We make geared joints for industrial robots and sell them from a catalogue to robot builders and repair shops. We need a cycloidal reducer for a robot's main axis, sold without a motor, 2,000 a year.

1. Rating: 3,136 N m at 15 rpm. It sees 2.5 times that torque when accelerating and 5 times in an emergency stop.
2. The joint has no other bearing. The unit takes 19,600 N of thrust on its arm side, away from the motor, and 6,000 N m of tilting moment.
3. Ratio 128 with the motor side held, 129 with the arm side held.
4. Life: 6,000 hours at the rating.
5. Backlash: 1 minute of arc at most.
6. At most 365 mm across, 140 mm long, 175 mm with its input shaft, and 55 kg.
7. Arm casting: 284 H7 bore, twelve M14 screws on a 307 mm circle, one 10 mm taper pin on that circle. The unit must come off without prying.
8. Motor casting: 240 H7 bore; 21 M10 screws on a 220 mm circle, in three groups of seven at 11 degrees pitch; six M16 on a 160 mm circle, 9.3 degrees to each side of each group's middle; one 10 mm taper pin at radius 91.5 mm.
9. Motor coupling: 35 mm bore, four M6 screws on a 22 mm circle. The motor's bearings carry the input shaft, which is entered blind.
10. Cables run outside the joint. The castings close both ends and hold the grease; the gap between the turning halves faces workshop dust. The unit may reach 60 °C.
11. We turn, mill, cut gears, press, weld and heat-treat, and buy castings, forgings, mouldings, sheet work and standard parts. Our grinders take round, flat and tapered work, not gear or cam profiles.

---

## What the joint has to carry

The torque is 3,136 N m rated, 7,840 N m accelerating and 15,680 N m in an emergency stop. Thrust and tilting moment pass through the same unit. One minute of arc is 0.033 mm at a radius of 114.5 mm, so play in the last stage matters most.

## Reaching 128 inside 140 mm

The arm's 284 mm bore leaves room for a pin circle of 229 mm. Forty pins of 10 mm fit there at 18 mm pitch. A 10-tooth pinion driving 32-tooth gears gives the rest: 40 × 32 / 10 = 128, or 129 with the case held.

| Choice | Taken | Alternative | Why it loses |
|---|---|---|---|
| Stages | spur gears, then cycloid | one cycloid stage with 128 pins | pin pitch falls to 5.6 mm, and the eccentric runs at 1,920 rpm instead of 600 |
| Cranks | three | two | bearing load rises by half, so life falls by 1.5^(10/3) = 3.9 times |
| Discs | two, opposed | three | 125 + 19.5 = 144.5 mm, over the limit |
| Case | ductile iron | aluminium | from 20 to 60 °C it outgrows the steel discs by 114.5 × 11.5e-6 × 40 = 0.05 mm, ten times the flank play |

The mass limit leaves room for the iron.

The tooth counts add up to 42, a multiple of three, so three identical gears mesh with all cranks in phase. Ten teeth need a profile shift of at least (17 − 10)/17 = 0.41 to avoid undercut. The pinion has +0.6 and the gears −0.6, which keeps the centres at 63 mm.

## Twelve crank bearings in a tight ring

Each crank carries 3,136 / (3 × 0.063) = 16.6 kN, or 8.3 kN at each of its two taper roller bearings. With the pins' radial forces I reckon with 8.7 kN there and 11 kN at each roller set.

- Taper bearing 33205, C 50 kN: (50/8.7)^(10/3) = 340 million turns, or 9,400 hours at 600 rpm.
- Roller set 42 × 62, C 76 kN: about 17,000 hours.

Each passes 6,000 hours alone. All twelve in series give only about 1,300. Reaching 6,000 needs 1.58 times the capacity. Capacity grows with the square of size and the load falls with the cranks' radius, so the frame grows by the cube root of that, 1.16 times, to about 384 mm across and 1.6 times the mass. Both are over the limits. The crank bores already come within 9 mm of the main bearings' seats. I keep the frame and report the shortfall. The buyer must choose: a frame 384 mm across and 146 mm long, also over its limit, with new castings to suit, or a rating of 3,136 / 1.58 = 1,985 N m with its peaks lowered in proportion. Either also lifts the taper bearings' static safety in a stop from 1.1 to about 1.8.

## Lobes that no grinder here can follow

The discs have 39 lobes and orbit by 2.2 mm. Half of the pins share the load, and the hardest-pressed carries about 1,568 / (0.0858 × 10) = 1.8 kN at the rating. That calls for hardened lobes.

They are milled soft with an allowance for growth, carburised and quenched in a press. The roller bores are then ground true to the hardened lobes. Pins sorted in steps of 0.002 mm correct the size, but not the roundness.

With true lobes the backlash is:

| Source | Working | Minutes of arc |
|---|---|---|
| Lobe flanks | 2 × 0.005 / 85.8 | 0.40 |
| Crank splines | pressed, no play | 0 |
| Spur gears | 0.12 / 48 / 40 | 0.21 |

That makes 0.61. Splines that slide with 0.04 mm of play would add 0.04 / 10.5 / 40, or 0.33 minutes. So the gears are pressed on 0.01 mm tight, each paired with its crank by measurement after hardening, and have two M6 holes for a puller.

Each 0.01 mm out of round adds 2 × 0.01 / 85.8, or 0.8 minutes. I expect 1.7 to 2.7 minutes in all. To reach 1 minute, the lobes must be profile-ground after hardening. That has to be bought in, which needs the buyer's word. It leaves 1 − 0.40 − 0.21 = 0.39 minutes for the lobes and the case's grooves together, or 0.005 mm out of round. Whether fine-boring can keep the grooves that true has to be tried.

## Carrying the arm

Two angular contact ball bearings, 195 × 255 × 20 at 40 degrees, stand back to back. Their load lines meet the axis 65 + 225 × tan 40° = 254 mm apart, so 6,000 N m becomes 23.6 kN at each. Their static rating is about 15.8 × 38 × 15.875² × cos 40° = 116 kN. With the thrust added, the equivalent load is about 24 kN.

For life it is 0.35 × 23.6 + 0.57 × (1.14 × 23.6 + 19.6) = 35 kN before preload. At 15 rpm, 6,000 hours are 5.4 million turns, so each needs a dynamic rating of 35 × 5.4^(1/3) = 61 kN, which its maker must confirm.

## Joining two halves through moving discs

Three posts on the carrier pass through windows in the discs to an end plate. The windows are 3 mm larger all round, which leaves 0.8 mm at full orbit. Half of the torque crosses this joint.

Six M16 screws at about 100 kN hold 6 × 100 × 0.15 × 0.0754 = 6.8 kN m by friction. That covers acceleration (3.9 kN m) but not a stop (7.8 kN m). Three taper pins take the remainder, 6.6 kN each, or 77 MPa. One pin stands 2 mm further in, so the matched halves fit one way only.

## Which side the motor stands on

The gears leave an opening of 28 mm between them. The pinion's 35 mm shank cannot pass it, so the pinion enters from the carrier's face. Its end is coned to 25 mm and finds the gears blind. It takes the centre, which is free because the cables run outside.

## Pieces and how they are made

| Piece | Material | Process | What that asks of it |
|---|---|---|---|
| Case | ductile iron | sand cast, milled, seats ground, grooves fine-bored | grooves bored last, from the ground seats |
| Carrier, end plate | C45 | forged, turned, milled | pin seats, main seats and crank bores finished as a pair |
| Discs | 16MnCr5 | forged, milled, carburised, ground | six holes to hold them while the lobes are cut |
| Crankshafts | 16MnCr5 | forged, turned, hobbed, carburised, ground | centre holes, and a flat for phase |
| Gears, pinion | 16MnCr5 | turned, hobbed, the gears' inner splines shaped, carburised | on both, threads masked from the carbon; on the pinion, run-out for the hob |
| Ring pins | 100Cr6 | cropped, hardened, ground | plain cylinders |
| Pin rings | spring steel | laser cut, ground | flat |
| Thrust washers, crank spacers | C45 | stamped, ground; the washers hardened in between | flat |
| Main spacer | C45 | laser cut, ground | thickness set to the measured stack |

Bearings, roller sets, circlips, screws, taper pins and the 240 × 275 × 15 seal are bought, the main bearings and roller sets built to order. Those two aren't standard parts, so the buyer must agree to them. The seal has a dust lip outside its sprung grease lip. A diamond-coated friction shim for the motor's coupling, 0.1 mm thick with four holes for the M6 screws, is also to be bought and packed with each unit, but isn't in the model yet.

At 2,000 units a year the cases need 80,000 fine-bored grooves; the machine hours for them are still to be worked out.

## Putting it together

1. Fit the upper circlips, spacers and cups into the carrier, then the upper main bearing. Lower the case, with one pin ring in it, over that.
2. Build cranks, rollers, discs, washers and cones as one group, phased by the cranks' flats, and lower it in.
3. Slide in the forty pins and press in the second pin ring.
4. Add the end plate with its spacer and bearing, drive the taper pins and tighten the screws. This preloads the main bearings.
5. Press in the lower cups until the cranks turn with the right drag. Fit ground spacers and circlips.
6. Fit the seal. Press on the gears with their dots all pointing one way, each crank backed up from below, and fit the pinion.

For service the pinion lifts out with the motor, and each gear comes off with a puller after one circlip. Two M12 jacking screws push the unit off the arm.

## Check against the brief

The model below still lacks the ground lobes and the coupling's friction shim, and the buyer has yet to decide on buying in the lobes' grinding and the bearings built to order, and to choose between frame and rating. All of these hold up its release.

| Need | Verdict |
|---|---|
| Rated and accelerating torque | to be tested: the taper bearings pass statically when accelerating (58 kN against 26, half of the stop's 52), but the crankshafts' fatigue and the heating are open |
| Emergency stop | to be tested: estimated static safety is 1.1 at the taper bearings (58/52 kN). Steel on steel, the coupling's four M6 would hold only about 4 × 16,000 × 0.15 × 0.011 = 106 N m, against 122 N m without losses. So the friction shim has to go between pinion and coupling: at a friction of 0.3 it holds 4 × 16,000 × 0.3 × 0.011 = 211 N m, but it has to be renewed whenever the pinion is unscrewed from the coupling |
| Thrust and tilting | the main bearings pass statically, 116 kN against 24; joints and stiffness to be tested |
| Ratio | met, 128 and 129 |
| Life 6,000 h | missed as a set, about 1,300 h; each crank bearing alone passes; the main bearings' dynamic rating is to be confirmed |
| Backlash 1 minute | missed, 1.7 to 2.7 expected. On tight splines the three gears' teeth must agree within their 0.12 mm of play, or the pinion binds: to be checked on hardened parts |
| Size | met: 330 mm across (limit 365), 125 mm long (140), 156.5 mm with the pinion (175) |
| Mass 55 kg | estimates run from 44.3 to about 49 kg; to be weighed |
| Castings and coupling | met: spigots of 284 h7 and 240 h7, a 35 h6 shank, twelve M14 on 307 mm, 21 M10 on 220 mm, six M16 on 160 mm and four M6 on 22 mm are there; the two taper pin holes are piloted, to be reamed with the castings |
| Removal | met, two M12 jacking holes |
| Dust, grease, 60 °C | to be tested |

Another weak spot is the carrier's rim, which is 5 mm thick between each gear pocket and the seal's track. Beside the mouths of the six M16 holes only 2.4 mm is left to the pockets, and 0.9 mm between the chamfers at the face. The stress and distortion there, with the screws tight and in a stop, must be worked out before release. If they are too high, the pockets must shrink from 104 mm towards the gears' 98 mm.

design.py (build123d, millimetres) builds the pieces and their assembly, and ends with product, the parts list, where each made piece names the folder of its shop programs. Its other words: bodies: what moves as one, the first standing still; joins: how the copies of a body hold; joints: a tree, each at 0 in the pose drawn; flexible: thin and springy; loops: pins that close a linkage; couples: gears, screws, belts and cables; order: each copy with the way it comes from, and how far; show: about six seconds of the product at work; stands: false if it is held, hung or bolted down; mounted: what a wall, door or bench holds; hosted: borne by the machine named in part_of; part_of: the larger machine; yearly: how many are made in a year; spec: the ratings, loads, sizes and flows of such a product. Part 1 of 2:

FILE: design.py
"""Two-stage cycloidal (RV) reducer for a robot's main axis: 3136 N m at 15 rpm.

The pinion turns three spur gears, each on a crankshaft in the carrier. The cranks make two lobed discs
orbit inside forty pins in the case, which moves on by one pin for each orbit. Either half may be held:
the ratio is 129 at the carrier and 128 at the case. Here the carrier is bolted to the casting that
bears the motor, since the pinion enters through its face, and the case turns the arm.
Case, carrier, end plate, crankshaft and pinion are drawn at their heights over the end plate's back.
"""

import math
from bisect import bisect

from build123d import *


# ---- Gearing
PRESSURE_ANGLE = 20
MODULE = 3
PINION_TEETH = 10
GEAR_TEETH = 32
SHIFT = 0.6  # profile shift: plus on the pinion, minus on the gears
BACKLASH = 0.06  # off each wheel's teeth; it outlasts the quench
HOB_D = 70  # leaves the curved run-outs in the pinion's shank
HOB_DEPTH = 1.25  # modules under the pitch line
HOB_CORNER = 0.2  # modules
CRANKS = 3
CRANK_R = MODULE * (PINION_TEETH + GEAR_TEETH) / 2
CRANK_ANGLE = 90  # the first crank, from +x
LAND_ANGLE = CRANK_ANGLE + 180  # the first land and post, opposite it
PINS = 40
LOBES = PINS - 1
PIN_CIRCLE_R = 114.5
THROW = 2.2
SHORTENING = THROW * PINS / PIN_CIRCLE_R
RATIO = PINS * GEAR_TEETH / PINION_TEETH  # pinion to case; one more to the carrier, if the case is held
RATED_TORQUE = 3136  # N m
RATED_THRUST = 19600  # N

# ---- Heights, from the end plate's back
PLATE_LIP_H = 7.5
SPACER_T = 2  # main and crank spacers, each ground to its measured stack
MAIN_W = 20
PIN_ZONE = 45  # between the main bearings
LOW_Z = PLATE_LIP_H + SPACER_T + MAIN_W  # the case's lower shoulder, and the joint of posts and end plate
HIGH_Z = LOW_Z + PIN_ZONE  # the case's upper shoulder, and the carrier's underside
MID_Z = (LOW_Z + HIGH_Z) / 2
SHOULDER_Z = HIGH_Z + MAIN_W  # the carrier's shoulder
FLANGE_Z = 13.5
FLANGE_T = 30
FLANGE_TOP = FLANGE_Z + FLANGE_T
RIM_Z = 115
FACE_Z = 125

# ---- Edges and fits
EDGE = 1  # outside chamfers and large lead-ins
LEAD = 0.5  # small lead-ins
RELIEF_W = 3  # grinding reliefs
RELIEF_DEPTH = 0.3
TOOTH_EDGE = 0.4  # along the spur gears' teeth and the discs' lobes
SEAT_PRESS = 0.02  # on the diameter: cones on m5 journals and cups in N6 bores, so that neither shifts when the torque reverses
MAIN_PRESS = 0.05  # the main bearings' m5 seats
MAIN_PLAY = 0.02  # their outer rings slide in the case, so that the preload reaches them
DRILL_POINT = 140

# ---- Case
FLANGE_D = 330
FLANGE_BAND_H = 6  # the relieved band at the flange's top
FLANGE_BAND_STEP = 0.3
SPIGOT_D = 284  # h7, centres the arm's casting
SPIGOT_TOP = FLANGE_TOP + 18
SPIGOT_FILLET = 1
DRUM_D = 283
SPIGOT_LEAD_H = math.sqrt(SPIGOT_FILLET**2 - (SPIGOT_FILLET - (SPIGOT_D - DRUM_D) / 2) ** 2)  # the same round leads onto the spigot
FLANGE_BOLT_R = 153.5
FLANGE_BOLTS = 12
FLANGE_THREAD = 14
JACK_THREAD = 12
JACK_ANGLE = 315  # a second jacking hole lies opposite
FLANGE_PILOT_ANGLE = 285
PILOT_D = 9.5  # pilots for ISO 2339 taper pins of 10, reamed together with the arm
PILOT_SINK = 10
SINK = {6: 6.6, 10: 11, 12: 12.6, 14: 14.8, 16: 17}  # countersink of each thread
PITCH = {6: 1, 10: 1.5, 12: 1.75, 14: 2, 16: 2}
LAND_D = 228.5  # the bore between the pin grooves
RECESS_D = 245  # takes a pin ring
RECESS_H = 3

# ---- Ring pins and pin rings
GROOVE_D = 10  # H6, fine-bored true to the ground bearing seats
PIN_D = GROOVE_D - 0.01  # g5; pins are ground in grades of 0.002, and the grade fitted sets the backlash
PIN_END_PLAY = 0.1
PIN_L = PIN_ZONE - 2 * RECESS_H - PIN_END_PLAY
PIN_CHAMFER = 0.4
PIN_RING_OD = RECESS_D + 0.06  # a light press, which keeps the ring in the case while that is turned over
PIN_RING_ID = 204
PIN_RING_T = 2.9

# ---- Output carrier
FACE_D = 240  # h7 pilot for the motor's casting, and the seal's track
FACE_LEAD_H = 2.4  # the seal's lead-in
FACE_LEAD_ANGLE = 30
POCKET_D = 104
POCKET_Z = 104
STEP_D = 130
STEP_H = 4
STEP_FILLET = 0.8
WELL_D = 118
CENTRE_BORE_D = 50
FACE_BOLT_R = 110
FACE_BOLTS = 7  # on each land
FACE_BOLT_STEP = 11  # degrees
FACE_THREAD = 10
FACE_THREAD_L = 15
FACE_DRILL_L = 20
INNER_BOLT_R = 80
INNER_BOLT_ANGLE = 9.3  # to each side of the land's middle
INNER_MOUTH_D = 17.5
INNER_MOUTH_L = 10
INNER_THREAD = 16
INNER_THREAD_L = 32
INNER_DRILL_L = 38
FACE_PILOT_R = 91.5
FACE_PILOT_L = 20

# ---- Posts and end plate: a matched pair, whose pin seats, main seats and crank bores are finished with the two screwed together
POST_OUT = 74  # the two outer corners of a post, where its screws stand
POST_HALF = 14.5
POST_IN = 59  # its inner corner
POST_ROUND = 17
POST_FILLET = 2
PLATE_LIP_D = 216
SCREW_D = 16  # ISO 4762, grade 12.9, at 320 N m with thread-locking compound
SCREW_L = 35
SCREW_HEAD_D = 24
SCREW_KEY = 14
SCREW_HOLE_D = 17.5
SCREW_BORE_D = 26
SCREW_BORE_L = 17
SCREW_THREAD_L = 28
SCREW_DRILL_L = 34
TAPER_PIN_R = (54, 54, 52)  # one stands further in, so that the matched halves go together one way only
TAPER_PIN_D = 10  # ISO 8736, at the small end
TAPER_PIN_L = 50
TAPER_PIN_Z = 3
TAPER_PIN_PRESS = 0.005  # driven 0.25 past first contact; 14 kN at most draws it again
TAPER_PIN_THREAD = 6  # for the puller
TAPER_PIN_THREAD_L = 12
TAPER = 1 / 50
TAPER_SEAT_L = 25  # in the post
TAPER_DRILL_D = 9.8
TAPER_DRILL_L = 29
VENT_D = 6.6  # lets air and grease out from behind each pin

# ---- Cycloid discs
DISC_W = 19.4
DISC_GAP = 0.06
LOBE_RELIEF = 0.03  # room for grease at tips and roots
FLANK_PLAY = 0.005  # with true lobes the backlash is 0.61 minutes of arc: flanks 0.40, spur gears 0.21, splines, cups and rollers none
LOBE_SHIFT = (LOBE_RELIEF - FLANK_PLAY) / (1 - math.sqrt(1 - SHORTENING**2))
LOBE_CIRCLE_R = PIN_CIRCLE_R - LOBE_SHIFT
LOBE_OFFSET = PIN_D - GROOVE_D / 2 + LOBE_RELIEF - LOBE_SHIFT  # from a pin that is pressed into its groove
DISC_BORE_D = 46
DISC_MARK_D = 4  # a dimple in one face; the two marked faces look away from each other
DISC_MARK_R = 31
WINDOW_ROUND = POST_ROUND + THROW + 0.8
DISC_HOLE_D = 6.6  # the disc is screwed down by these holes while its lobes are cut
DISC_HOLE_R = 93
DISC_HOLE_ANGLE = 26  # to each side of a crank

# ---- Crankshafts
ECCENTRIC_D = 42
ECCENTRIC_W = PIN_ZONE / 2 - RECESS_H
WAIST_D = 35  # the rounded relief between the eccentrics
WAIST_W = 2
WASHER_D = 54
WASHER_T = 2
RING_PLAY = 0.4  # spacers on their seats
CONE_OFFSET = ECCENTRIC_W + WASHER_T  # from the middle to each cone's back
COLLAR_D = 30  # centres each thrust washer, clear of the journal's fillet
COLLAR_H = 1  # lower than the washer, which the cone clamps
COLLAR_FILLET = 0.4
WASHER_ID = COLLAR_D + 2 * COLLAR_FILLET
UNDERCUT_R = 2  # the fillet at each journal's root, left as carburised
UNDERCUT_DEPTH = 0.2  # under the ground journal
JOURNAL_LOW_L = 28
JOURNAL_HIGH_L = 22
FLAT_R = 9  # the flat that phases eccentrics and spline, and holds the cranks in phase for assembly
FLAT_H = 3.5
NECK_D = 19.5  # under the spline's root, where the hob runs out
SPLINE_D = 23.7  # JIS D 2001, 24 x 14 x 1.5
SPLINE_TEETH = 14
SPLINE_MODULE = 1.5
SPLINE_SHIFT = 0.8  # cut by a full-depth hob, so the root lies 0.4 deeper
SPLINE_PRESS = 0.01  # on each tooth's width; gears and cranks are paired by measurement after hardening
SPLINE_Z = 104
CRANK_TOP = 121
CRANK_CENTRE_D = 4.5  # 60 degree centre holes

# ---- Spur gears
GEAR_TIP_D = 98
GEAR_W = 13
GEAR_Z = 106.5
GEAR_RECESS_D = 47
GEAR_RECESS_H = 3
HUB_W = GEAR_W - GEAR_RECESS_H
HUB_MAJOR_D = 24.2
HUB_MINOR_D = 21
MARK_R = 16  # the timing dot: the discs keep the cranks in phase, so the gears are in time when all three dots point the same way
MARK_ANGLE = 230
MARK_D = 1.2
PULLER_THREAD = 6  # two holes, to draw the gear off its tight spline
PULLER_R = 33

# ---- Input pinion
PINION_TIP_D = 39
PINION_Z = 96.5
PINION_LEAD = 7  # a cone down past the roots, which finds the three gears blind
PINION_SHOULDER_Z = 120.5
SHANK_Z = 125
SHANK_D = 35  # h6 pilot for the motor's coupling
SHANK_RELIEF_Z = PINION_SHOULDER_Z + (PINION_TIP_D - SHANK_D) / 2
RUN_OUT_Z = 125  # the hob leaves full depth here
PINION_TOP = 156.5
PINION_BOLT_R = 11
PINION_BOLTS = 4
PINION_THREAD = 6
PINION_THREAD_L = 9
PINION_DRILL_L = 12
PINION_CENTRE_D = 6.7  # centre holes DIN 332 A 3.15
CENTRE_PILOT_D = 3.15
CENTRE_PILOT_L = 7

# ---- Main bearings: angular contact, back to back, a size that bearing makers build to order for such reducers
MAIN_BORE = 195
MAIN_OD = 255
MAIN_PITCH_R = (MAIN_BORE + MAIN_OD) / 4
MAIN_RING_W = 16
MAIN_BALL_D = 15.875
MAIN_BALLS = 38
MAIN_CONTACT = 40
MAIN_RACE_R = 0.52 * MAIN_BALL_D
MAIN_CAGE_LEAN = 35
MAIN_CAGE_L = 19
MAIN_CAGE_T = 2

# ---- Taper roller bearings 33205: C 50 kN against 8.7 at rated torque, C0 58 kN against 52 in an emergency stop
TAPER_BORE = 25
TAPER_OD = 52
TAPER_T = 22
TAPER_CONE_W = 22
TAPER_CUP_W = 18
TAPER_CORNER = 1
TAPER_ROLLERS = 17
TAPER_ROLLER_L = 16
TAPER_ROLLER_Z = 9.9  # its middle, over the cup's back
TAPER_PITCH_R = (TAPER_BORE + TAPER_OD) / 4
TAPER_RACE_ANGLE = 13.2  # the cup's
TAPER_LEAN = 11.3  # the rollers'
TAPER_APEX = TAPER_ROLLER_Z - TAPER_PITCH_R / math.tan(math.radians(TAPER_LEAN))
TAPER_REACH = TAPER_PITCH_R / math.sin(math.radians(TAPER_LEAN))  # from the apex to a roller's middle
TAPER_FILM = 0.04  # between rollers and cup
TAPER_RIB = 2.2
TAPER_CAGE_R = 20.5
TAPER_CAGE_W = 18
TAPER_CAGE_T = 0.8
JOURNAL_D = TAPER_BORE + SEAT_PRESS
CUP_SEAT_D = TAPER_OD - SEAT_PRESS
CUP_OFFSET = CONE_OFFSET + TAPER_T  # from the middle to each cup's back
CRANK_SPACER_ID = 44  # the upper spacer centres the eccentrics on the discs, the lower one sets the preload

# ---- Roller and cage assemblies, also built to order: C 76 kN against 11 at rated torque, C0 85 kN against 73 in an emergency stop
ROLLER_D = 10  # crowned, and sorted in steps of 0.001; each set is chosen to run 0 to 0.002 tight in its measured bore
ROLLERS = 14
ROLLER_BORE_D = ECCENTRIC_D + 2 * ROLLER_D
CAGE_W = 19  # narrower than its disc, so that it stays free between its washer and the other disc
CAGE_T = 1
CAGE_GAP = 1.5  # from each raceway

# ---- Circlips: DIN 471 24 x 1.2 on the splines; DIN 472 52 x 2 in the bores
CLIP_T = 1.2
CLIP_SLOT = 1.3
CLIP_GROOVE_D = 22.9
CLIP_BACK = 3
CLIP_LUG = 4.4
CLIP_LUG_W = 4
CLIP_HOLE = 2
CLIP_GAP = 4.2
CLIP_TURN = 243  # how far the lugs are turned from -y
BORE_CLIP_T = 2
BORE_CLIP_SLOT = 2.15
BORE_CLIP_GROOVE_D = 55
BORE_CLIP_BACK = 4.7
BORE_CLIP_LUG = 6.7
BORE_CLIP_HOLE = 2.5
BORE_CLIP_GAP = 7.6
HIGH_CLIP_Z = MID_Z + CUP_OFFSET + SPACER_T
LOW_CLIP_Z = MID_Z - CUP_OFFSET - SPACER_T - BORE_CLIP_T

# ---- Lip seal
SEAL_OD = 275
SEAL_W = 15  # the width of DIN 3760 for this shaft
SEAL_PRESS = 0.6  # of its rubber skin in the bore, on the diameter
SEAL_WALL = 3
SEAL_Z = RIM_Z - SEAL_W
SEAL_SQUEEZE = 0.3  # of the lips on the carrier
SEAL_LIPS = [  # out from the carrier, and down from the seal's face
    (5.2, 0), (4.2, 1.2), (2.5, 1.4), (-SEAL_SQUEEZE, 0.6), (-SEAL_SQUEEZE, 1.4),  # the dust lip
    (2.6, 4), (-SEAL_SQUEEZE, 9.2), (2.2, 11.6), (4.6, 11.6), (5, 10.4), (5, 5), (6.5, SEAL_WALL),  # the grease lip
]
SEAL_SPRING_D = 2.4
SEAL_SPRING_OUT = 5.4
SEAL_SPRING_DOWN = 8.6
DIMPLES = 18
DIMPLE_R = 130
DIMPLE_D = 1.8
DIMPLE_H = 0.6
SEAL_TURN = 4.6

CRANK_TURN = 540 + 90 / GEAR_TEETH
CASE_TURN = CRANK_TURN / PINS
PINION_TURN = -9

ON_FLOOR = (Align.CENTER, Align.CENTER, Align.MIN)


def polar(radius, angle):
    return (radius * math.cos(math.radians(angle)), radius * math.sin(math.radians(angle)))


def turned(point, angle):
    return polar(math.hypot(*point), math.degrees(math.atan2(point[1], point[0])) + angle)


CRANK_ANGLES = [CRANK_ANGLE + 360 * k / CRANKS for k in range(CRANKS)]
LAND_ANGLES = [LAND_ANGLE + 360 * k / CRANKS for k in range(CRANKS)]
CRANK_AT = [polar(CRANK_R, a) for a in CRANK_ANGLES]
PIN_AT = [polar(PIN_CIRCLE_R, 360 * k / PINS) for k in range(PINS)]
FLANGE_BOLT_AT = [polar(FLANGE_BOLT_R, 360 * k / FLANGE_BOLTS) for k in range(FLANGE_BOLTS)]
JACK_AT = [polar(FLANGE_BOLT_R, JACK_ANGLE + half) for half in (0, 180)]
FLANGE_PILOT_AT = polar(FLANGE_BOLT_R, FLANGE_PILOT_ANGLE)
FACE_BOLT_AT = [polar(FACE_BOLT_R, a + FACE_BOLT_STEP * (k - FACE_BOLTS // 2)) for a in LAND_ANGLES for k in range(FACE_BOLTS)]
INNER_BOLT_AT = [polar(INNER_BOLT_R, a + side * INNER_BOLT_ANGLE) for a in LAND_ANGLES for side in (-1, 1)]
FACE_PILOT_AT = polar(FACE_PILOT_R, LAND_ANGLE)
POST_CORNERS = [(POST_IN, 0), (POST_OUT, -POST_HALF), (POST_OUT, POST_HALF)]
SCREW_AT = [turned(corner, a) for a in LAND_ANGLES for corner in POST_CORNERS[1:]]
TAPER_PIN_AT = [polar(r, a) for r, a in zip(TAPER_PIN_R, LAND_ANGLES)]
DISC_MARK_AT = polar(DISC_MARK_R, LAND_ANGLE)
DISC_HOLE_AT = [polar(DISC_HOLE_R, a + side * DISC_HOLE_ANGLE) for a in CRANK_ANGLES for side in (-1, 1)]
PINION_BOLT_AT = [polar(PINION_BOLT_R, 360 * k / PINION_BOLTS) for k in range(PINION_BOLTS)]


# ---- Sections, as (radius, height)

def section(points):
    """A half section, to be revolved about z. A point with a third number is reached on an arc of that radius."""
    with BuildSketch(Plane.XZ) as half:
        with BuildLine():
            for start, (r, z, *arc) in zip(points, points[1:] + points[:1]):
                if arc:
                    RadiusArc(start[:2], (r, z), *arc)
                else:
                    Line(start[:2], (r, z))
        make_face()
    return half.sketch


def point_of(diameter, angle=DRILL_POINT):
    """The length of a drill's or countersink's cone."""
    return diameter / 2 / math.tan(math.radians(angle / 2))


def blind_hole(steps, mouth):
    """A hole down from z = 0: steps of (diameter, depth), a countersunk mouth and the drill's point."""
    points, top = [(0, 0), (mouth / 2, 0)], (mouth - steps[0][0]) / 2
    for diameter, depth in steps:
        points += [(diameter / 2, -top), (diameter / 2, -depth)]
        top = depth
    with BuildPart() as hole:
        revolve(section([*points, (0, -top - point_of(steps[-1][0]))]), Axis.Z)
    return hole.part


def through_hole(diameter, length, top, bottom):
    """A hole down from z = 0, countersunk to these diameters at its ends."""
    r = diameter / 2
    with BuildPart() as hole:
        revolve(section([(0, 0), (top / 2, 0), (r, r - top / 2), (r, bottom / 2 - r - length), (bottom / 2, -length), (0, -length)]), Axis.Z)
    return hole.part


def tapped(thread, length, drilled):
    return [(thread, length), (thread - PITCH[thread], drilled)]


def taper_r(z):
    """The radius of a taper pin's seat at this height."""
    return (TAPER_PIN_D - TAPER_PIN_PRESS + (TAPER_PIN_Z + TAPER_PIN_L - z) * TAPER) / 2


def taper_seat():
    """One pin's seat through end plate and post: a lead-in, one unbroken cone, the drill's end and the vent."""
    drill, vent, end, deep = TAPER_DRILL_D / 2, VENT_D / 2, LOW_Z + TAPER_SEAT_L, LOW_Z + TAPER_DRILL_L
    with BuildPart() as seat:
        revolve(section([(0, 0), (taper_r(0) + LEAD, 0), (taper_r(LEAD), LEAD), (taper_r(end), end), (drill, end), (drill, deep),
                         (vent, deep + point_of(TAPER_DRILL_D - VENT_D)), (vent, POCKET_Z), (0, POCKET_Z)]), Axis.Z)
    return seat.part


def crank_bore(low, high, groove):
    """The bore for a bearing's cup, with a lead-in at each end and its circlip's groove."""
    r, g = CUP_SEAT_D / 2, BORE_CLIP_GROOVE_D / 2
    with BuildPart() as bore:
        revolve(section([(0, low), (r + LEAD, low), (r, low + LEAD), (r, groove), (g, groove), (g, groove + BORE_CLIP_SLOT),
                         (r, groove + BORE_CLIP_SLOT), (r, high - LEAD), (r + LEAD, high), (0, high)]), Axis.Z)
    return bore.part


def main_seat(shoulder, way):
    """A main bearing's seat, from its shoulder to its lead-in; way is +1 if it rises from the shoulder."""
    r, end = (MAIN_BORE + MAIN_PRESS) / 2, LOW_Z if way > 0 else HIGH_Z
    return [(r - RELIEF_DEPTH, shoulder), (r - RELIEF_DEPTH, shoulder + way * RELIEF_W), (r, shoulder + way * RELIEF_W), (r, end - way * EDGE), (r - EDGE, end)]


def flat_ring(inside, outside, thickness):
    with BuildPart() as ring:
        with BuildSketch():
            Circle(outside / 2)
            Circle(inside / 2, mode=Mode.SUBTRACT)
        extrude(amount=thickness)
    return ring.part


# ---- Outlines

def gap_points(module, teeth, shift, backlash, top, count=12):
    """One flank of a tooth gap as the hob generates it, from the root's middle on +x out to the radius top."""
    alpha, pitch_r, corner = math.radians(PRESSURE_ANGLE), module * teeth / 2, HOB_CORNER * module
    x0 = pitch_r + (shift - HOB_DEPTH) * module + corner  # the centre of the hob tooth's corner
    y0 = math.pi * module / 4 + backlash / 2 - (HOB_DEPTH * module - corner) * math.tan(alpha) - corner / math.cos(alpha)
    hob = [(x0 - corner, y0 * k / 20, math.pi / 2) for k in range(20)]
    hob += [(x0 - corner * math.sin(a), y0 + corner * math.cos(a), a) for a in (math.pi / 2 + (alpha - math.pi / 2) * k / 60 for k in range(61))]
    hob += [(hob[-1][0] + module * k / 100, hob[-1][1] + module * k / 100 * math.tan(alpha), alpha) for k in range(1, 400)]
    fine, run = [], [0]
    for x, y, lean in hob:  # each point of the hob cuts when its normal passes through the pitch point
        slide = (pitch_r - x) / math.tan(lean)
        fine.append(turned((x, slide), math.degrees((y - slide) / pitch_r)))
        if len(fine) > 1:
            run.append(run[-1] + math.dist(*fine[-2:]))
        if math.hypot(*fine[-1]) > top:
            break
    spots = [(min(bisect(run, s), len(run) - 1), s) for s in (run[-1] * k / count for k in range(count + 1))]  # evenly spaced
    return [tuple(b + (a - b) * (run[i] - s) / (run[i] - run[i - 1]) for a, b in zip(fine[i - 1], fine[i])) for i, s in spots]


def tooth_gap(module, teeth, shift, backlash, tip_d):
    """A tooth gap about +x, open to beyond the tips."""
    flank = gap_points(module, teeth, shift, backlash, tip_d / 2 + 0.05 * module)
    points, (x, y) = [(u, -v) for u, v in flank[:0:-1]] + flank, flank[-1]
    with BuildSketch() as gap:
        with BuildLine():
            add(Edge.make_spline(points, parameters=list(range(len(points)))))
            Polyline((x, y), (tip_d / 2 + module, y), (tip_d / 2 + module, -y), (x, -y))
        make_face()
    return gap.sketch


def run_out_shift(along):
    """The pinion's profile shift so far up its run-out, where the round hob cuts less and less deep."""
    return SHIFT + (HOB_D / 2 - math.sqrt(HOB_D**2 / 4 - along**2)) / MODULE


def hub_spline():
    """The gear's splined bore, with a groove on +x."""
    with BuildSketch() as bore:
        Circle(HUB_MAJOR_D / 2)
        with PolarLocations(0, SPLINE_TEETH, 180 / SPLINE_TEETH):
            add(tooth_gap(SPLINE_MODULE, SPLINE_TEETH, SPLINE_SHIFT, 0, HUB_MAJOR_D), mode=Mode.SUBTRACT)
        Circle(HUB_MINOR_D / 2)
    return bore.sketch


def lobe_point(lobe):
    """The disc's outline, so many lobes on from the root on +x: a shortened epicycloid, moved in by a pin's radius."""
    t = 2 * math.pi * lobe / LOBES
    x, y = LOBE_CIRCLE_R * math.cos(t) - THROW * math.cos(PINS * t), LOBE_CIRCLE_R * math.sin(t) - THROW * math.sin(PINS * t)
    nx, ny = LOBE_CIRCLE_R * math.cos(t) - THROW * PINS * math.cos(PINS * t), LOBE_CIRCLE_R * math.sin(t) - THROW * PINS * math.sin(PINS * t)
    inward = LOBE_OFFSET / math.hypot(nx, ny)
    return (x - nx * inward, y - ny * inward)


def post_outline(radius):
    """The rounded triangle of a post, or of its window, about +x."""
    with BuildSketch() as post:
        Polygon(*POST_CORNERS, align=None)
        offset(amount=radius)
    return post.sketch


# ---- Made pieces

def make_case():
    seat, land, recess, seal = MAIN_OD / 2, LAND_D / 2, RECESS_D / 2, SEAL_OD / 2
    flange, band, spigot, drum = FLANGE_D / 2, FLANGE_D / 2 - FLANGE_BAND_STEP, SPIGOT_D / 2, DRUM_D / 2
    with BuildPart() as case:
        revolve(section([
            (seat + EDGE, FLANGE_Z), (flange - EDGE, FLANGE_Z), (flange, FLANGE_Z + EDGE), (flange, FLANGE_TOP - FLANGE_BAND_H),
            (band, FLANGE_TOP - FLANGE_BAND_H), (band, FLANGE_TOP - EDGE), (band - EDGE, FLANGE_TOP),
            (spigot + SPIGOT_FILLET, FLANGE_TOP), (spigot, FLANGE_TOP + SPIGOT_FILLET, SPIGOT_FILLET),
            (spigot, SPIGOT_TOP), (drum, SPIGOT_TOP + SPIGOT_LEAD_H, SPIGOT_FILLET),
            (drum, RIM_Z - EDGE), (drum - EDGE, RIM_Z), (seal + LEAD, RIM_Z), (seal, RIM_Z - LEAD), (seal, SEAL_Z),
            (seat + EDGE, SEAL_Z), (seat, SEAL_Z - EDGE), (seat, HIGH_Z), (recess + LEAD, HIGH_Z), (recess, HIGH_Z - LEAD), (recess, HIGH_Z - RECESS_H),
            (land, HIGH_Z - RECESS_H), (land, LOW_Z + RECESS_H + LEAD), (land + LEAD, LOW_Z + RECESS_H),
            (recess, LOW_Z + RECESS_H), (recess, LOW_Z + LEAD), (recess + LEAD, LOW_Z), (seat, LOW_Z), (seat, FLANGE_Z + EDGE)]), Axis.Z)
        with BuildSketch(Plane.XY.offset(LOW_Z)):
            with Locations(*PIN_AT):
                Circle(GROOVE_D / 2)
        extrude(amount=PIN_ZONE, mode=Mode.SUBTRACT)
        with Locations(*[(x, y, LOW_Z + RECESS_H) for x, y in PIN_AT]):  # the pins' lead-ins
            Cone(GROOVE_D / 2 + LEAD, GROOVE_D / 2 - LEAD, 2 * LEAD, align=ON_FLOOR, mode=Mode.SUBTRACT)
        for places, diameter, sink in ((FLANGE_BOLT_AT, FLANGE_THREAD, SINK[FLANGE_THREAD]), (JACK_AT, JACK_THREAD, SINK[JACK_THREAD]), ([FLANGE_PILOT_AT], PILOT_D, PILOT_SINK)):
            with Locations(*[(x, y, FLANGE_TOP) for x, y in places]):
                add(through_hole(diameter, FLANGE_T, sink, sink), mode=Mode.SUBTRACT)
    return case.part


def make_output_carrier():
    face, bore, step, well = FACE_D / 2, CENTRE_BORE_D / 2, STEP_D / 2, WELL_D / 2
    lead, ledge = FACE_LEAD_H * math.tan(math.radians(FACE_LEAD_ANGLE)), FACE_Z - STEP_H
    with BuildPart() as carrier:
        revolve(section([
            (bore, HIGH_Z), (bore, POCKET_Z), (well, POCKET_Z), (well, ledge - LEAD), (well + LEAD, ledge),
            (step - STEP_FILLET, ledge), (step, ledge + STEP_FILLET, -STEP_FILLET),
            (step, FACE_Z - LEAD), (step + LEAD, FACE_Z), (face - lead, FACE_Z), (face, FACE_Z - FACE_LEAD_H),
            (face, SHOULDER_Z + LEAD), (face - LEAD, SHOULDER_Z), *main_seat(SHOULDER_Z, -1)]), Axis.Z)
        # posts
        with BuildSketch(Plane.XY.offset(LOW_Z)):
            with PolarLocations(0, CRANKS, LAND_ANGLE):
                add(post_outline(POST_ROUND))
        extrude(amount=PIN_ZONE)
        roots = carrier.faces().filter_by(Plane.XY).filter_by_position(Axis.Z, HIGH_Z, HIGH_Z)[0].inner_wires()
        fillet([edge for root in roots if len(root.edges()) > 1 for edge in root.edges()], POST_FILLET)
        # gear pockets and crank bores
        pocket = POCKET_D / 2
        with Locations(*CRANK_AT):
            add(Solid.revolve(section([(0, POCKET_Z), (pocket, POCKET_Z), (pocket, FACE_Z - EDGE), (pocket + EDGE, FACE_Z), (0, FACE_Z)]).face(), 360, Axis.Z), mode=Mode.SUBTRACT)
            add(crank_bore(HIGH_Z, POCKET_Z, HIGH_CLIP_Z + BORE_CLIP_T - BORE_CLIP_SLOT), mode=Mode.SUBTRACT)
        # holes for the motor's casting
        with Locations(*[(x, y, FACE_Z) for x, y in FACE_BOLT_AT]):
            add(blind_hole(tapped(FACE_THREAD, FACE_THREAD_L, FACE_DRILL_L), SINK[FACE_THREAD]), mode=Mode.SUBTRACT)
        with Locations(*[(x, y, FACE_Z) for x, y in INNER_BOLT_AT]):
            add(blind_hole([(INNER_MOUTH_D, INNER_MOUTH_L), *tapped(INNER_THREAD, INNER_THREAD_L, INNER_DRILL_L)], INNER_MOUTH_D + 2 * LEAD), mode=Mode.SUBTRACT)
        with Locations((*FACE_PILOT_AT, FACE_Z)):
            add(blind_hole([(PILOT_D, FACE_PILOT_L)], PILOT_SINK), mode=Mode.SUBTRACT)
        # holes in the posts
        with Locations(*[Location((x, y, LOW_Z), (180, 0, 0)) for x, y in SCREW_AT]):
            add(blind_hole(tapped(SCREW_D, SCREW_THREAD_L, SCREW_DRILL_L), SINK[SCREW_D]), mode=Mode.SUBTRACT)
        with Locations(*TAPER_PIN_AT):
            add(taper_seat(), mode=Mode.SUBTRACT)
    return carrier.part


def make_end_plate():
    bore, lip = CENTRE_BORE_D / 2, PLATE_LIP_D / 2
    with BuildPart() as plate:
        revolve(section([(bore, LOW_Z), (bore, EDGE), (bore + EDGE, 0), (lip - EDGE, 0), (lip, EDGE), (lip, PLATE_LIP_H),
                         *main_seat(PLATE_LIP_H, 1)]), Axis.Z)
        with Locations(*CRANK_AT):
            add(crank_bore(0, LOW_Z, LOW_CLIP_Z), mode=Mode.SUBTRACT)
        with Locations(*[Location((x, y, 0), (180, 0, 0)) for x, y in SCREW_AT]):
            CounterBoreHole(SCREW_HOLE_D / 2, SCREW_BORE_D / 2, SCREW_BORE_L, LOW_Z)
            CounterSinkHole(SCREW_HOLE_D / 2, SCREW_BORE_D / 2 + LEAD, LOW_Z, 90)
        with Locations(*TAPER_PIN_AT):
            add(taper_seat(), mode=Mode.SUBTRACT)
    return plate.part


def make_cycloid_disc():  # the lobes lie a quarter pitch off the bores, so the second disc is the first turned over
    with BuildPart() as disc:
        with BuildSketch():
            with BuildLine():
                for lobe in range(LOBES):
                    Spline(*[lobe_point(lobe + k / 40) for k in range(-20, 21)])
            make_face()
            with PolarLocations(0, CRANKS, LAND_ANGLE):
                add(post_outline(WINDOW_ROUND), mode=Mode.SUBTRACT)
            Circle(DISC_BORE_D / 2, mode=Mode.SUBTRACT)
            with Locations(*DISC_HOLE_AT):
                Circle(DISC_HOLE_D / 2, mode=Mode.SUBTRACT)
        extrude(amount=DISC_W / 2, both=True)
        chamfer([edge for face in disc.faces().filter_by(Plane.XY) for edge in face.outer_wire().edges()], TOOTH_EDGE)
        with Locations((*DISC_MARK_AT, (DISC_W - DISC_MARK_D) / 2)):
            Cone(0, DISC_MARK_D / 2, DISC_MARK_D / 2, align=ON_FLOOR, mode=Mode.SUBTRACT)
        with Locations(*[(x, y, DISC_W / 2) for x, y in CRANK_AT]):
            add(through_hole(ROLLER_BORE_D, DISC_W, ROLLER_BORE_D + 2 * LEAD, ROLLER_BORE_D + 2 * LEAD), mode=Mode.SUBTRACT)
    return disc.part


CRANK_LOW = MID_Z - ECCENTRIC_W - JOURNAL_LOW_L
NECK_Z = MID_Z + ECCENTRIC_W + JOURNAL_HIGH_L
CLIP_SLOT_Z = (GEAR_Z - CLIP_SLOT, GEAR_Z + HUB_W)


def make_crankshaft():
    journal, neck, spline, groove = JOURNAL_D / 2, NECK_D / 2, SPLINE_D / 2, CLIP_GROOVE_D / 2
    centre, deep = CRANK_CENTRE_D / 2, point_of(CRANK_CENTRE_D, 60)
    collar, root, under, over = COLLAR_D / 2, journal - UNDERCUT_DEPTH + UNDERCUT_R, MID_Z - ECCENTRIC_W, MID_Z + ECCENTRIC_W
    run_out = COLLAR_H + UNDERCUT_R + math.sqrt(UNDERCUT_R**2 - (UNDERCUT_R - UNDERCUT_DEPTH) ** 2)
    with BuildPart() as crank:
        revolve(section([
            (0, CRANK_LOW + deep), (centre, CRANK_LOW), (journal - LEAD, CRANK_LOW), (journal, CRANK_LOW + LEAD),
            (journal, under - run_out), (root, under - COLLAR_H, UNDERCUT_R), (collar, under - COLLAR_H),
            (collar, under - COLLAR_FILLET), (collar + COLLAR_FILLET, under, COLLAR_FILLET),
            (collar + COLLAR_FILLET, over), (collar, over + COLLAR_FILLET, COLLAR_FILLET),
            (collar, over + COLLAR_H), (root, over + COLLAR_H), (journal, over + run_out, UNDERCUT_R),
            (journal, NECK_Z - LEAD), (journal - LEAD, NECK_Z), (neck, NECK_Z), (neck, SPLINE_Z), (spline, SPLINE_Z),
            *[p for z in CLIP_SLOT_Z for p in ((spline, z), (groove, z), (groove, z + CLIP_SLOT), (spline, z + CLIP_SLOT))],
            (spline, CRANK_TOP - LEAD), (spline - LEAD, CRANK_TOP), (centre, CRANK_TOP), (0, CRANK_TOP - deep)]), Axis.Z)
        fillet(crank.edges().filter_by(GeomType.CIRCLE).filter_by_position(Axis.Z, NECK_Z, NECK_Z).sort_by(SortBy.RADIUS)[0], EDGE)
        # two opposed eccentrics
        with Locations((THROW, 0, MID_Z + WAIST_W / 2), (-THROW, 0, MID_Z - ECCENTRIC_W)):
            Cylinder(ECCENTRIC_D / 2, ECCENTRIC_W - WAIST_W / 2, align=ON_FLOOR)
        waist, low, high = (WAIST_D + WAIST_W) / 2, MID_Z - WAIST_W / 2, MID_Z + WAIST_W / 2
        revolve(section([(0, low), (waist, low), (waist - WAIST_W / 2, MID_Z, WAIST_W / 2), (waist, high, WAIST_W / 2), (0, high)]), Axis.Z)
        ends = crank.edges().filter_by(GeomType.CIRCLE).filter_by(lambda e: abs(e.radius - ECCENTRIC_D / 2) < 0.01).sort_by(Axis.Z)
        chamfer([ends[0], ends[-1]], LEAD)
        # flat and spline, both in line with the eccentrics
        with Locations((FLAT_R, 0, CRANK_LOW)):
            Box(JOURNAL_D, JOURNAL_D, FLAT_H, align=(Align.MIN, Align.CENTER, Align.MIN), mode=Mode.SUBTRACT)
        with BuildSketch(Plane.XY.offset(SPLINE_Z)):
            with PolarLocations(0, SPLINE_TEETH, 180 / SPLINE_TEETH):
                add(tooth_gap(SPLINE_MODULE, SPLINE_TEETH, SPLINE_SHIFT, -SPLINE_PRESS, SPLINE_D))
        extrude(amount=CRANK_TOP - SPLINE_Z, mode=Mode.SUBTRACT)
    return crank.part


def make_spur_gear():
    recess = GEAR_RECESS_D / 2
    with BuildPart() as gear:
        with BuildSketch():
            Circle(GEAR_TIP_D / 2)
            with PolarLocations(0, GEAR_TEETH, 180 / GEAR_TEETH):
                add(tooth_gap(MODULE, GEAR_TEETH, -SHIFT, BACKLASH, GEAR_TIP_D), mode=Mode.SUBTRACT)
            add(hub_spline(), mode=Mode.SUBTRACT)
        extrude(amount=GEAR_W)
        chamfer(gear.faces().sort_by(Axis.Z)[-1].outer_wire().edges(), TOOTH_EDGE)
        revolve(section([(0, HUB_W), (recess, HUB_W), (recess, GEAR_W - LEAD), (recess + LEAD, GEAR_W), (0, GEAR_W)]), Axis.Z, mode=Mode.SUBTRACT)
        fillet(gear.edges().filter_by(GeomType.CIRCLE).filter_by_position(Axis.Z, HUB_W, HUB_W).sort_by(SortBy.RADIUS)[-1], LEAD)
        with Locations((*polar(MARK_R, MARK_ANGLE), HUB_W - MARK_D / 2)):
            Cone(0, MARK_D / 2, MARK_D / 2, align=ON_FLOOR, mode=Mode.SUBTRACT)
        with Locations(*[(*polar(PULLER_R, half), GEAR_W) for half in (0, 180)]):
            add(through_hole(PULLER_THREAD, GEAR_W, SINK[PULLER_THREAD], SINK[PULLER_THREAD]), mode=Mode.SUBTRACT)
    return gear.part


RUN_OUT_DEPTH = SHANK_D / 2 - MODULE * (PINION_TEETH / 2 + SHIFT - HOB_DEPTH)
RUN_OUT_L = math.sqrt(RUN_OUT_DEPTH * (HOB_D - RUN_OUT_DEPTH))


def pinion_section():
    tip, shank, relief = PINION_TIP_D / 2, SHANK_D / 2, SHANK_D / 2 - RELIEF_DEPTH
    return [(tip - PINION_LEAD, PINION_Z), (tip, PINION_Z + PINION_LEAD), (tip, PINION_SHOULDER_Z), (shank, SHANK_RELIEF_Z),
            (relief, SHANK_RELIEF_Z), (relief, SHANK_Z), (shank, SHANK_Z), (shank, PINION_TOP - EDGE), (shank - EDGE, PINION_TOP)]


def make_input_pinion():
    pilot = CENTRE_PILOT_D / 2
    centre_hole = [(PINION_CENTRE_D / 2, 0), (pilot, point_of(PINION_CENTRE_D - CENTRE_PILOT_D, 60)), (pilot, CENTRE_PILOT_L), (0, CENTRE_PILOT_L + point_of(CENTRE_PILOT_D))]
    with BuildPart() as gap:
        for along in [(RUN_OUT_L + LEAD) * k / 6 for k in range(7)]:
            with BuildSketch(Plane.XY.offset(RUN_OUT_Z + along)):
                add(tooth_gap(MODULE, PINION_TEETH, run_out_shift(along), BACKLASH, PINION_TIP_D))
        loft()
        extrude(gap.faces().sort_by(Axis.Z)[0], RUN_OUT_Z - PINION_Z + EDGE)
    with BuildPart() as pinion:
        revolve(section([*[(r, PINION_Z + deep) for r, deep in centre_hole[::-1]], *pinion_section(), *[(r, PINION_TOP - deep) for r, deep in centre_hole]]), Axis.Z)
        with PolarLocations(0, PINION_TEETH, 180 / PINION_TEETH):
            add(gap.part, mode=Mode.SUBTRACT)
        with Locations(*[(x, y, PINION_TOP) for x, y in PINION_BOLT_AT]):
            add(blind_hole(tapped(PINION_THREAD, PINION_THREAD_L, PINION_DRILL_L), SINK[PINION_THREAD]), mode=Mode.SUBTRACT)
    return pinion.part


def make_ring_pin():
    with BuildPart() as pin:
        Cylinder(PIN_D / 2, PIN_L, align=ON_FLOOR)
        chamfer(pin.edges().filter_by(GeomType.CIRCLE), PIN_CHAMFER)
    return pin.part


def make_pin_ring():  # keeps the pins and the discs between the bearings
    return flat_ring(PIN_RING_ID, PIN_RING_OD, PIN_RING_T)


def make_thrust_washer():
    return flat_ring(WASHER_ID, WASHER_D, WASHER_T)


def make_crank_spacer():
    return flat_ring(CRANK_SPACER_ID, TAPER_OD - RING_PLAY, SPACER_T)


def make_main_spacer():  # clamped over its whole face between the end plate's lip and the inner ring
    return flat_ring(MAIN_BORE + 2 * RING_PLAY, PLATE_LIP_D, SPACER_T)


# ---- Bought pieces

def main_ring(way):
    """A main bearing's outer (+1) or inner (-1) ring. The outer ring's back lies on z = 0, the inner ring's on z = MAIN_W."""
    seat = (MAIN_OD - MAIN_PLAY) / 2 if way > 0 else MAIN_BORE / 2
    rib, z = MAIN_PITCH_R + way * LEAD, MAIN_W / 2 - way * (MAIN_W - MAIN_RING_W) / 2
    out, up = polar(MAIN_RACE_R - MAIN_BALL_D / 2 - MAIN_PLAY, -MAIN_CONTACT)
    with BuildPart() as ring:
        with BuildSketch(Plane.XZ) as half:
            with Locations(((seat + rib) / 2, z)):
                Rectangle(abs(seat - rib), MAIN_RING_W)
            chamfer(half.vertices().group_by(Axis.X)[-1 if way > 0 else 0], EDGE)
            with Locations((MAIN_PITCH_R - way * out, MAIN_W / 2 - way * up)):
                Circle(MAIN_RACE_R, mode=Mode.SUBTRACT)
                Rectangle(2 * MAIN_RACE_R, MAIN_W, align=(Align.CENTER, Align.MIN if way > 0 else Align.MAX), mode=Mode.SUBTRACT)
        revolve(axis=Axis.Z)
    return ring.part


def make_main_bearing_outer_ring():
    return main_ring(1)


def make_main_bearing_inner_ring():
    return main_ring(-1)


def make_main_bearing_balls():
    with BuildPart() as balls:
        with BuildSketch(Plane.XZ):
            with Locations((MAIN_PITCH_R, MAIN_W / 2)):
                Rectangle(MAIN_CAGE_T, MAIN_CAGE_L, rotation=-MAIN_CAGE_LEAN)
        revolve(axis=Axis.Z)
        with PolarLocations(MAIN_PITCH_R, MAIN_BALLS, 180 / MAIN_BALLS):
            with Locations(Location((0, 0, MAIN_W / 2), (0, 90 + MAIN_CAGE_LEAN, 0))):
                Sphere(MAIN_BALL_D / 2)
    return balls.part


def make_taper_bearing_cup():  # its back lies on z = 0
    slope = math.tan(math.radians(TAPER_RACE_ANGLE))
    with BuildPart() as cup:
        Cylinder(TAPER_OD / 2, TAPER_CUP_W, align=ON_FLOOR)
        fillet(cup.edges().filter_by(GeomType.CIRCLE).sort_by(Axis.Z)[0], TAPER_CORNER)
        Cone(TAPER_FILM - TAPER_APEX * slope, TAPER_FILM + (TAPER_CUP_W - TAPER_APEX) * slope, TAPER_CUP_W, align=ON_FLOOR, mode=Mode.SUBTRACT)
    return cup.part


def make_taper_bearing_cone():  # with its rollers and cage; its back lies on z = TAPER_T
    half = math.radians(TAPER_RACE_ANGLE - TAPER_LEAN)
    slope, length = math.tan(math.radians(TAPER_LEAN) - half), TAPER_ROLLER_L
    low, high = TAPER_ROLLER_Z - length / 2, TAPER_ROLLER_Z + length / 2  # the raceway lies between two ribs
    r_low, r_high = ((z - TAPER_APEX) * slope + TAPER_FILM for z in (low, high))
    cage, sheet, rib = TAPER_CAGE_R, TAPER_CAGE_T, TAPER_RIB
    flare = TAPER_CAGE_W / 2 * math.tan(math.radians(TAPER_LEAN))
    with BuildPart() as cone:
        with Locations((0, 0, TAPER_ROLLER_Z)):
            Cone(cage - flare, cage + flare, TAPER_CAGE_W)
            Cone(cage - flare - sheet, cage + flare - sheet, TAPER_CAGE_W, mode=Mode.SUBTRACT)
        with PolarLocations(0, TAPER_ROLLERS):
            with Locations(Pos(0, 0, TAPER_APEX) * Rot(0, TAPER_LEAN, 0) * Pos(0, 0, TAPER_REACH)):
                Cone((TAPER_REACH - length / 2) * math.tan(half), (TAPER_REACH + length / 2) * math.tan(half), length)
        revolve(section([(TAPER_BORE / 2, TAPER_T - TAPER_CONE_W), (r_low + sheet, TAPER_T - TAPER_CONE_W), (r_low + sheet, low), (r_low, low),
                         (r_high, high), (r_high + rib, high), (r_high + rib, TAPER_T), (TAPER_BORE / 2, TAPER_T)]), Axis.Z)
        fillet(cone.edges().filter_by(GeomType.CIRCLE).group_by(Axis.Z)[-1].sort_by(SortBy.RADIUS)[0], TAPER_CORNER)
    return cone.part


def make_roller_set():  # no rings: the rollers run on the eccentric and in the disc
    inner, outer, end = ECCENTRIC_D / 2 + CAGE_GAP, ROLLER_BORE_D / 2 - CAGE_GAP, CAGE_W / 2
    with BuildPart() as rollers:
        revolve(section([(inner, -end), (outer, -end), (outer, end), (inner, end), (inner, end - CAGE_T),
                         (outer - CAGE_T, end - CAGE_T), (outer - CAGE_T, CAGE_T - end), (inner, CAGE_T - end)]), Axis.Z)
        with PolarLocations((ECCENTRIC_D + ROLLER_D) / 2, ROLLERS):
            Cylinder(ROLLER_D / 2, CAGE_W - 2 * CAGE_T)
    return rollers.part


def make_lip_seal():  # type AS: a sprung lip towards the grease and a dust lip outside
    shaft, bore, skin = FACE_D / 2, SEAL_OD / 2, (SEAL_OD + SEAL_PRESS) / 2
    shell = [(bore - SEAL_WALL, SEAL_W - SEAL_WALL), (bore - SEAL_WALL, 0), (bore - LEAD, 0), (skin, EDGE), (skin, SEAL_W - EDGE), (bore - LEAD, SEAL_W)]
    with BuildPart() as seal:
        revolve(section([*shell, *[(shaft + out, SEAL_W - down) for out, down in SEAL_LIPS]]), Axis.Z)
        with Locations((0, 0, SEAL_W - SEAL_SPRING_DOWN)):
            Torus(shaft + SEAL_SPRING_OUT, SEAL_SPRING_D / 2)  # the garter spring
        with Locations((0, 0, SEAL_W)):
            with PolarLocations(DIMPLE_R, DIMPLES):
                Hole(DIMPLE_D / 2, DIMPLE_H)
    return seal.part


def make_gear_circlip():
    inner, across = CLIP_GROOVE_D / 2, (CLIP_GAP + CLIP_LUG_W) / 2
    down = math.sqrt((inner + CLIP_LUG - CLIP_HOLE) ** 2 - across**2)
    with BuildPart() as clip:
        with BuildSketch() as flat:
            with Locations((0, 0.2 * CLIP_BACK)):
                Circle(inner + 0.8 * CLIP_BACK)  # off centre: the ring thins towards its lugs
            with Locations((-across, -0.6 * inner), (across, -0.6 * inner)):
                Rectangle(CLIP_LUG_W, inner + CLIP_LUG, align=(Align.CENTER, Align.MAX))
            Circle(inner + CLIP_LUG, mode=Mode.INTERSECT)
            Circle(inner, mode=Mode.SUBTRACT)
            Rectangle(CLIP_GAP, inner + 2 * CLIP_LUG, align=(Align.CENTER, Align.MAX), mode=Mode.SUBTRACT)
            fillet(flat.vertices(), 0.15 * CLIP_BACK)
            with Locations((-across, -down), (across, -down)):
                Circle(CLIP_HOLE / 2, mode=Mode.SUBTRACT)
        extrude(amount=CLIP_T)
    return clip.part

def make_bore_circlip():
    outer = BORE_CLIP_GROOVE_D / 2
    reach, across = outer - BORE_CLIP_LUG + BORE_CLIP_HOLE, BORE_CLIP_GAP / 2 + BORE_CLIP_HOLE
    turn = math.asin(across / reach)
    with BuildPart() as clip:
        with BuildSketch() as flat:
            Circle(outer + BORE_CLIP_BACK)
            with Locations((0, -0.2 * BORE_CLIP_BACK)):
                Circle(outer - 0.8 * BORE_CLIP_BACK, mode=Mode.SUBTRACT)  # off centre: the ring thins towards its lugs
            with Locations(Rot(0, 0, math.degrees(turn)) * Pos(-BORE_CLIP_GAP / 4, -outer)):
                Rectangle(2 * BORE_CLIP_HOLE + BORE_CLIP_GAP / 2, 2 * BORE_CLIP_LUG)
            mirror(about=Plane.YZ)
            Circle(outer, mode=Mode.INTERSECT)
            Rectangle(BORE_CLIP_GAP, 2 * outer, align=(Align.CENTER, Align.MAX), mode=Mode.SUBTRACT)
            fillet(flat.vertices(), 0.2 * BORE_CLIP_BACK)
            with Locations(*[(side * across, -reach * math.cos(turn)) for side in (-1, 1)]):
                Circle(BORE_CLIP_HOLE / 2, mode=Mode.SUBTRACT)
        extrude(amount=BORE_CLIP_T)
    return clip.part


def make_carrier_screw():
    with BuildPart() as screw:
        Cylinder(SCREW_HEAD_D / 2, SCREW_D, align=ON_FLOOR)
        chamfer(screw.edges().sort_by(Axis.Z)[-1], SCREW_D / 10)
        with BuildSketch(Plane.XY.offset(SCREW_D)):
            RegularPolygon(SCREW_KEY / 2, 6, major_radius=False)
        extrude(amount=-SCREW_D / 2, mode=Mode.SUBTRACT)
        Cylinder(SCREW_D / 2, SCREW_L, align=(Align.CENTER, Align.CENTER, Align.MAX))
        chamfer(screw.edges().sort_by(Axis.Z)[0], EDGE)
    return screw.part


def make_taper_pin():  # its thick end lies on z = 0
    with BuildPart() as pin:
        Cone((TAPER_PIN_D + TAPER_PIN_L * TAPER) / 2, TAPER_PIN_D / 2, TAPER_PIN_L, align=ON_FLOOR)
        chamfer(pin.edges().filter_by(GeomType.CIRCLE), LEAD)
        Cylinder(TAPER_PIN_THREAD / 2, TAPER_PIN_THREAD_L, align=ON_FLOOR, mode=Mode.SUBTRACT)
    return pin.part


# ---- Places

OVER = Rot(0, 180, 0)
IN_CASE = Rot(0, 0, CASE_TURN)
DISC_OFFSET = (DISC_W + DISC_GAP) / 2
THROW_X, THROW_Y = polar(THROW, CRANK_TURN)
DISC_AT = [(THROW_X, THROW_Y, MID_Z + DISC_OFFSET), (-THROW_X, -THROW_Y, MID_Z - DISC_OFFSET)]
MAIN_PLACES = [Pos(0, 0, HIGH_Z), Pos(0, 0, LOW_Z) * OVER]
CRANK_PLACES = [Pos(x, y) * Rot(0, 0, CRANK_TURN) for x, y in CRANK_AT]
TAPER_PLACES = [Pos(x, y) * end for end in (Pos(0, 0, MID_Z + CUP_OFFSET) * OVER, Pos(0, 0, MID_Z - CUP_OFFSET)) for x, y in CRANK_AT]

if __name__ == "__main__":
    disc, crank, gear, pin = make_cycloid_disc(), make_crankshaft(), make_spur_gear(), make_ring_pin()
    outer_ring, balls, inner_ring = make_main_bearing_outer_ring(), make_main_bearing_balls(), make_main_bearing_inner_ring()
    cup, cone, rollers, washer = make_taper_bearing_cup(), make_taper_bearing_cone(), make_roller_set(), make_thrust_washer()
    pin_ring, spacer, clip, bore_clip = make_pin_ring(), make_crank_spacer(), make_gear_circlip(), make_bore_circlip()
    screw, taper_pin = make_carrier_screw(), make_taper_pin()
    assembly = Compound(children=[
        IN_CASE * make_case(),  # Case-1
        *[IN_CASE * Pos(x, y, MID_Z - PIN_L / 2) * pin for x, y in PIN_AT],  # Ring pin
        *[IN_CASE * Pos(0, 0, z) * pin_ring for z in (HIGH_Z - RECESS_H, LOW_Z + RECESS_H - PIN_RING_T)],  # Pin ring
        *[place * outer_ring for place in MAIN_PLACES],  # Main bearing outer ring
        *[place * balls for place in MAIN_PLACES],  # Main bearing balls
        *[place * inner_ring for place in MAIN_PLACES],  # Main bearing inner ring
        Location((0, 0, SEAL_Z), (0, 0, SEAL_TURN)) * make_lip_seal(),  # Lip seal-1
        Location() * make_output_carrier(),  # Output carrier-1
        Location() * make_end_plate(),  # End plate-1
        Pos(0, 0, PLATE_LIP_H) * make_main_spacer(),  # Main spacer-1
        *[Pos(x, y, SCREW_BORE_L) * OVER * screw for x, y in SCREW_AT],  # Carrier screw
        *[Pos(x, y, TAPER_PIN_Z) * taper_pin for x, y in TAPER_PIN_AT],  # Taper pin
        *[place * cup for place in TAPER_PLACES],  # Taper bearing cup
        *[place * cone for place in TAPER_PLACES],  # Taper bearing cone
        *[Pos(x, y, z) * bore_clip for z in (HIGH_CLIP_Z, LOW_CLIP_Z) for x, y in CRANK_AT],  # Bore circlip
        *[Pos(x, y, z) * spacer for z in (HIGH_CLIP_Z - SPACER_T, LOW_CLIP_Z + BORE_CLIP_T) for x, y in CRANK_AT],  # Crank spacer
        *[place * crank for place in CRANK_PLACES],  # Crankshaft
        *[Pos(x, y, z) * washer for z in (MID_Z + ECCENTRIC_W, MID_Z - CONE_OFFSET) for x, y in CRANK_AT],  # Thrust washer
        *[Pos(at) * Pos(x, y) * rollers for at in DISC_AT for x, y in CRANK_AT],  # Roller set
        Pos(DISC_AT[0]) * disc,  # Cycloid disc-1
        Pos(DISC_AT[1]) * OVER * disc,  # Cycloid disc-2
        *[place * Location((0, 0, GEAR_Z), (0, 0, 180)) * gear for place in CRANK_PLACES],  # Spur gear
        *[Location((x, y, z), (0, 0, CLIP_TURN)) * clip for z in (GEAR_Z + HUB_W, GEAR_Z - CLIP_T) for x, y in CRANK_AT],  # Gear circlip
        Rot(0, 0, PINION_TURN) * make_input_pinion(),  # Input pinion-1
    ])


def copies(piece, numbers):
    return [f"{piece}-{n}" for n in numbers]


def put(names, way, travel):
    return {"put": names, "from": [0, 0, way], "travel": travel}


def main_bearing(n):
    return [f"Main bearing {part}-{n}" for part in ("outer ring", "balls", "inner ring")]


UP = [0, 0, 1]
BOTH, THREE, UPPER, LOWER, SIX, ALL_PINS = (1, 2), (1, 2, 3), (1, 2, 3), (4, 5, 6), range(1, 7), range(1, PINS + 1)
ROOT_PIN = 1 + round((CRANK_TURN - CASE_TURN) * PINS / 360) % PINS  # the pin that lies deepest in the first disc
MAIN_BEARING = f"angular contact ball bearing {MAIN_BORE} x {MAIN_OD} x {MAIN_W}, {MAIN_CONTACT} degrees"
TAPER_BEARING = f"taper roller bearing 33205, {TAPER_BORE} x {TAPER_OD} x {TAPER_T}"
CASE_STEEL = "case-hardening steel 16MnCr5"
BEARING_STEEL = "bearing steel 100Cr6"

product = {
    "name": "RV cycloidal reducer for a robot's main axis, ratio 128 at the case and 129 at the carrier",
    "yearly": 2000,
    "part_of": "industrial robot arm",
    "stands": False,
    "mounted": ["Output carrier-1"],  # an arm may as well hold the case and be turned by the carrier
    "pieces": {
        "Case": {"folder": "case", "material": "ductile iron", "finish": "bright steel"},
        "Output carrier": {"folder": "output_carrier", "material": "steel C45", "finish": "bright steel"},
        "End plate": {"folder": "end_plate", "material": "steel C45", "finish": "bright steel"},
        "Cycloid disc": {"folder": "cycloid_disc", "material": CASE_STEEL, "finish": "ground steel"},
        "Crankshaft": {"folder": "crankshaft", "material": CASE_STEEL, "finish": "ground steel"},
        "Spur gear": {"folder": "spur_gear", "material": CASE_STEEL, "finish": "steel"},
        "Input pinion": {"folder": "input_pinion", "material": CASE_STEEL, "finish": "ground steel"},
        "Ring pin": {"folder": "ring_pin", "material": BEARING_STEEL, "finish": "ground steel"},
        "Pin ring": {"folder": "pin_ring", "material": "spring steel", "finish": "ground steel"},
        "Thrust washer": {"folder": "thrust_washer", "material": "steel C45", "finish": "ground steel"},
        "Crank spacer": {"folder": "crank_spacer", "material": "steel C45", "finish": "ground steel"},
        "Main spacer": {"folder": "main_spacer", "material": "steel C45", "finish": "ground steel"},
        "Main bearing outer ring": {"bought": MAIN_BEARING, "material": BEARING_STEEL, "finish": "ground steel", "grams": 840},
        "Main bearing balls": {"bought": MAIN_BEARING, "material": "steel balls in a polyamide cage", "finish": "bright steel", "grams": 640},
        "Main bearing inner ring": {"bought": MAIN_BEARING, "material": BEARING_STEEL, "finish": "ground steel", "grams": 700},
        "Taper bearing cup": {"bought": TAPER_BEARING, "material": BEARING_STEEL, "finish": "ground steel", "grams": 80},
        "Taper bearing cone": {"bought": TAPER_BEARING, "material": "bearing steel 100Cr6 ring and rollers, pressed steel cage", "finish": "ground steel", "grams": 140},
        "Roller set": {"bought": f"roller bearing without rings (roller and cage assembly) {ECCENTRIC_D} x {ROLLER_BORE_D} x {CAGE_W}, graded rollers", "material": "bearing steel 100Cr6 rollers in a steel cage", "finish": "bright steel", "grams": 170},
        "Lip seal": {"bought": f"rotary shaft seal {FACE_D} x {SEAL_OD} x {SEAL_W}, type AS, nbr", "material": "rubber NBR", "finish": "#3a3a3e rubber", "grams": 250},
        "Gear circlip": {"bought": "shaft circlip DIN 471 24 x 1.2, groove 22.9 x 1.3", "material": "spring steel", "finish": "blackened spring steel", "grams": 1.8, "flexible": True},
        "Bore circlip": {"bought": "bore circlip DIN 472 52 x 2, groove 55 x 2.15", "material": "spring steel", "finish": "blackened spring steel", "grams": 8.8, "flexible": True},
        "Carrier screw": {"bought": f"ISO4762 M{SCREW_D}x{SCREW_L}", "finish": "blackened steel"},
        "Taper pin": {"bought": "taper pin with internal thread ISO 8736 10 x 50", "material": "hardened steel", "finish": "ground steel", "grams": 31},
    },
    "bodies": {
        "carrier": ["Output carrier-1", "End plate-1", "Main spacer-1", *copies("Main bearing inner ring", BOTH), *copies("Carrier screw", SIX),
                    *copies("Taper pin", THREE), *copies("Taper bearing cup", SIX), *copies("Bore circlip", SIX), *copies("Crank spacer", SIX)],
        "case": ["Case-1", "Lip seal-1", *copies("Ring pin", ALL_PINS), *copies("Pin ring", BOTH), *copies("Main bearing outer ring", BOTH)],
        **{f"crank {n}": [f"Crankshaft-{n}", f"Spur gear-{n}", *[c for piece in ("Taper bearing cone", "Thrust washer", "Roller set", "Gear circlip") for c in copies(piece, (n, n + CRANKS))]] for n in THREE},
        "disc 1": ["Cycloid disc-1"],
        "disc 2": ["Cycloid disc-2"],
        "pinion": ["Input pinion-1"],
        **{f"balls {n}": [f"Main bearing balls-{n}"] for n in BOTH},
    },
